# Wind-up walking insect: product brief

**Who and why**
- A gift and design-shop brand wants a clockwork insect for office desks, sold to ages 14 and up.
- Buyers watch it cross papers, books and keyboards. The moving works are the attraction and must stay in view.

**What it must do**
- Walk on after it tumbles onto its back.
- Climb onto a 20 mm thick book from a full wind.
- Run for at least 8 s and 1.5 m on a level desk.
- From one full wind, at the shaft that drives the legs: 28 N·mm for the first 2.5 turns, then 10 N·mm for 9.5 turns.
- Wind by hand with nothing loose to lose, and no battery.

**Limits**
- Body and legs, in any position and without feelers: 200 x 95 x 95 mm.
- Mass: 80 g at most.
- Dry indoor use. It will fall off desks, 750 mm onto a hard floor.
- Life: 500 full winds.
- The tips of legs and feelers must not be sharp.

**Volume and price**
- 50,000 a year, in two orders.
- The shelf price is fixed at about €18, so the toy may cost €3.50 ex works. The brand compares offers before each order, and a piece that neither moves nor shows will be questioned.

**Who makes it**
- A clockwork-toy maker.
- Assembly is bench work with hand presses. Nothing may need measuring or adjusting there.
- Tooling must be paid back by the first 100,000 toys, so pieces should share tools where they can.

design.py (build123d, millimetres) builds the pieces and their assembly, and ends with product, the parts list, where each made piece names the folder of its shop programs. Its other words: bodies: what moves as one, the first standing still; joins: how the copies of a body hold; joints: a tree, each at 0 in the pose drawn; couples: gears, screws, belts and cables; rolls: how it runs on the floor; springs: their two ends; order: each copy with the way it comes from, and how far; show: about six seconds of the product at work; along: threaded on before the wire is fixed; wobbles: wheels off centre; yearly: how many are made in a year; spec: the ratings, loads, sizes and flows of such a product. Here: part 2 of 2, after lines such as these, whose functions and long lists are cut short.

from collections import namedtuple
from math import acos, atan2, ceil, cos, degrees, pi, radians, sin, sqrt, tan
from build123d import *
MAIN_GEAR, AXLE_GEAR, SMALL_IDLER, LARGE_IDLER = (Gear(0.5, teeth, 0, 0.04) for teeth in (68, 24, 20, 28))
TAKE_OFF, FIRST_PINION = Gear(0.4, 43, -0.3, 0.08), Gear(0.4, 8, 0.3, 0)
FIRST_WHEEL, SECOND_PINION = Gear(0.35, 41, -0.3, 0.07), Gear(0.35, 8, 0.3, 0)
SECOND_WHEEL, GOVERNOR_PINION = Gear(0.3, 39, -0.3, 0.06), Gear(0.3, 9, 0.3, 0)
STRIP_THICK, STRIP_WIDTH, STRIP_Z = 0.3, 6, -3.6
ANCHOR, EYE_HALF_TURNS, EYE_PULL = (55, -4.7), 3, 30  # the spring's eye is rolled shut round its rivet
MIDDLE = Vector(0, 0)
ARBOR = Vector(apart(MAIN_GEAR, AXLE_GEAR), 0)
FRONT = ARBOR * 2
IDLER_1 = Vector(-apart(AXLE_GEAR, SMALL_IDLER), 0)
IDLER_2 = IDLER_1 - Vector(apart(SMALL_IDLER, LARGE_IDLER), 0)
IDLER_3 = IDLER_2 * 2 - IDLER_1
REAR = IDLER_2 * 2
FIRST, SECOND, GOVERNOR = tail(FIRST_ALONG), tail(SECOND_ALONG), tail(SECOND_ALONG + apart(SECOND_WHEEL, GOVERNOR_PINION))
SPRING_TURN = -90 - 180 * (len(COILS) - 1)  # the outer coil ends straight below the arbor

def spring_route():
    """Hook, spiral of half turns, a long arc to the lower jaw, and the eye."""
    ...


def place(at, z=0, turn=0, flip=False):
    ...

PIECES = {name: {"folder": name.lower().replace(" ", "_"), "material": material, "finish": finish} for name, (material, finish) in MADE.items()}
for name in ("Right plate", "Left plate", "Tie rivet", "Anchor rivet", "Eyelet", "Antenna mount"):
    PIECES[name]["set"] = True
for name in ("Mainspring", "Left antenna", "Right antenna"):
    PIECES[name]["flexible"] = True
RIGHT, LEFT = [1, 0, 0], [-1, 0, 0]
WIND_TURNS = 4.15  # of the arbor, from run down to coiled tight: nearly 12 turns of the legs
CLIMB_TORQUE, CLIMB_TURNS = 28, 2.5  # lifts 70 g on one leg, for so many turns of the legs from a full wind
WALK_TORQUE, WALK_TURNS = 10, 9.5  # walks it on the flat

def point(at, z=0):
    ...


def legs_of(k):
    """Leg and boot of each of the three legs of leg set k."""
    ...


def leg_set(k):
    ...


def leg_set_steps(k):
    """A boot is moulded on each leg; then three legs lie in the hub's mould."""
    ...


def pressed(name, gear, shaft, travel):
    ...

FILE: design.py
AXLE_PARTS = {"front axle": ("Axle gear-1", "Outer axle-1"), "middle axle": ("Axle gear-2", "Middle axle-1"), "rear axle": ("Rear gear-1", "Outer axle-2")}
SHAFT_PARTS = {**AXLE_PARTS, "arbor": ("Main gear-1", "Arbor-1"), "first idler": ("Small idler-1", "Idler pin-1"), "third idler": ("Small idler-2", "Idler pin-2")}
SHAFTS = {
    "arbor": ARBOR, "front axle": FRONT, "middle axle": MIDDLE, "first idler": IDLER_1, "second idler": IDLER_2, "third idler": IDLER_3,
    "rear axle": REAR, "first step": FIRST, "second step": SECOND, "governor": GOVERNOR,
}
BODIES = {"frame": ["Right plate-1"], **{name: list(parts) for name, parts in SHAFT_PARTS.items()}}
BODIES |= {"second idler": ["Large idler-1"], "first step": ["First step gear-1"], "second step": ["Second step gear-1"], "governor": ["Governor pinion-1", "Governor weight-1"]}
for k, name in enumerate(AXLE_PARTS):
    BODIES[name] += leg_set(k) + leg_set(k + 3)
BODIES["middle axle"] += ["Sleeve-1"]
MESHES = [  # follower, then driver: shaft, copy, gear
    ("front axle", "Axle gear-1", AXLE_GEAR, "arbor", "Main gear-1", MAIN_GEAR),
    ("middle axle", "Axle gear-2", AXLE_GEAR, "arbor", "Main gear-1", MAIN_GEAR),
    ("first idler", "Small idler-1", SMALL_IDLER, "middle axle", "Axle gear-2", AXLE_GEAR),
    ("second idler", "Large idler-1", LARGE_IDLER, "first idler", "Small idler-1", SMALL_IDLER),
    ("third idler", "Small idler-2", SMALL_IDLER, "second idler", "Large idler-1", LARGE_IDLER),
    ("rear axle", "Rear gear-1", AXLE_GEAR, "third idler", "Small idler-2", SMALL_IDLER),
    ("first step", "First step gear-1", FIRST_PINION, "rear axle", "Rear gear-1", TAKE_OFF),
    ("second step", "Second step gear-1", SECOND_PINION, "first step", "First step gear-1", FIRST_WHEEL),
    ("governor", "Governor pinion-1", GOVERNOR_PINION, "second step", "Second step gear-1", SECOND_WHEEL),
]
TANG_AT = list((place(ARBOR, STRIP_Z, SPRING_TURN) * Pos(spring_route().start)).position)

product = {
    "name": "Wind-up climbing insect",
    "yearly": 50000,
    "pieces": PIECES,
    "bodies": BODIES,
    "joins": [
        # The rivets are peened, but the tabs are bent over and the eyelets rolled
        ["Left plate-1", "Right plate-1", "stake"], ["Tie rivet-1", "Left plate-1", "stake"], ["Anchor rivet-1", "Right plate-1", "stake"],
        ["Eyelet-1", "Left plate-1", "stake"], ["Eyelet-2", "Right plate-1", "stake"], ["Antenna mount-1", "Left plate-1", "stake"],
        ["Left antenna-1", "Antenna mount-1", "solder"], ["Right antenna-1", "Antenna mount-1", "solder"],  # keeps them in place for painting and fitting
        *([shaft, gear, "press"] for gear, shaft in SHAFT_PARTS.values()),
        ["Middle axle-1", "Sleeve-1", "press"],
        *([axle, f"Hub-{k + 1}", "press"] for k, (_, axle) in enumerate(2 * list(AXLE_PARTS.values()))),
        ["Governor weight-1", "Governor pinion-1", "overmould"],
        *([moulding, leg, "overmould"] for k in range(6) for leg, boot in legs_of(k) for moulding in (f"Hub-{k + 1}", boot)),
    ],
    # Only the spring ends the arbor's range: coiled tight at one end; run down at the other, beyond which the core freewheels in its hook
    "joints": [
        {"name": name, "type": "hinge", "on": "frame", "moves": name, "at": point(at), "axis": RIGHT} | ({"range": [-360 * WIND_TURNS, 0]} if name == "arbor" else {})
        for name, at in SHAFTS.items()
    ],
    "couples": [
        {"follows": shaft, "drive": driver, "ratio": -driver_gear.teeth / gear.teeth, "between": [copy, driver_copy]}
        for shaft, copy, gear, driver, driver_copy, driver_gear in MESHES
    ],
    "springs": [{"copy": "Mainspring-1", "from": ["frame", point(Vector(ANCHOR), STRIP_Z)], "to": ["arbor", TANG_AT]}],
    "rolls": {
        "along": [0, 1, 0], "driven_by": "middle axle", "wobbles": True,
        "wheels": [[name, *(boot for _, boot in legs_of(k) + legs_of(k + 3))] for k, name in enumerate(AXLE_PARTS)],
    },
    "order": [
        *(pressed(name, gear, shaft, 50 if name in AXLE_PARTS else 20) for name, (gear, shaft) in SHAFT_PARTS.items()),
        {"group": "governor", "steps": [{"put": ["Governor pinion-1"]}, {"put": ["Governor weight-1"], "from": RIGHT, "travel": 12}]},
        *({"group": f"leg set {k + 1}", "steps": leg_set_steps(k)} for k in range(6)),
        {"group": "antennae", "steps": [{"put": ["Antenna mount-1"]}, {"put": ["Left antenna-1", "Right antenna-1"], "from": [0, 1, -1], "travel": 5}]},
        {"group": "right side", "steps": [{"put": ["Right plate-1"]}, {"put": ["Eyelet-2"], "from": RIGHT, "travel": 5}]},
        # The left plate lies in a nest, lugs up, with the anchor rivet standing in it as a post
        {"put": ["Left plate-1"]},
        {"put": ["Eyelet-1", "Anchor rivet-1"], "from": LEFT, "travel": 20},
        {"put": ["Mainspring-1"], "from": RIGHT, "travel": 20},  # pushed from the coiler's ring straight in between the lugs, its eye over the post
        # The nest clocks each axle by its flat, and has a pin for the large idler, which the tie rivet pushes back
        *({"put": [copy], "from": RIGHT, "travel": 50 if copy[1:] in AXLE_PARTS else 22} for copy in (
            "@arbor", "@rear axle", "@third idler", "Large idler-1", "@first idler", "@middle axle", "@front axle", "Second step gear-1", "@governor", "First step gear-1")),
        {"put": ["@right side"], "from": RIGHT, "travel": 50},
        {"put": ["Tie rivet-1"], "from": RIGHT, "travel": 20},
        {"put": ["@antennae"], "from": [0, -1, 1], "travel": 8},
        {"put": ["Sleeve-1"], "from": LEFT, "travel": 32},
        *({"put": [f"@leg set {k + 1}"], "from": LEFT if k < 3 else RIGHT, "travel": 20} for k in (0, 2, 1, 3, 5, 4)),
    ],
    "show": [{"move": {"arbor": -360 * WIND_TURNS}, "seconds": 3}, {"move": {"arbor": -180 * WIND_TURNS}, "seconds": 4.5, "steady": True}],
    "spec": {
        "grams": 76, "size": [None, 80, None],
        "work": [
            {"drive": "arbor", "by": "spring", "out": "middle axle", "travel": 360 * turns, "newtons": torque}
            for turns, torque in ((CLIMB_TURNS, CLIMB_TORQUE), (WALK_TURNS, WALK_TORQUE))
        ],
    },
}
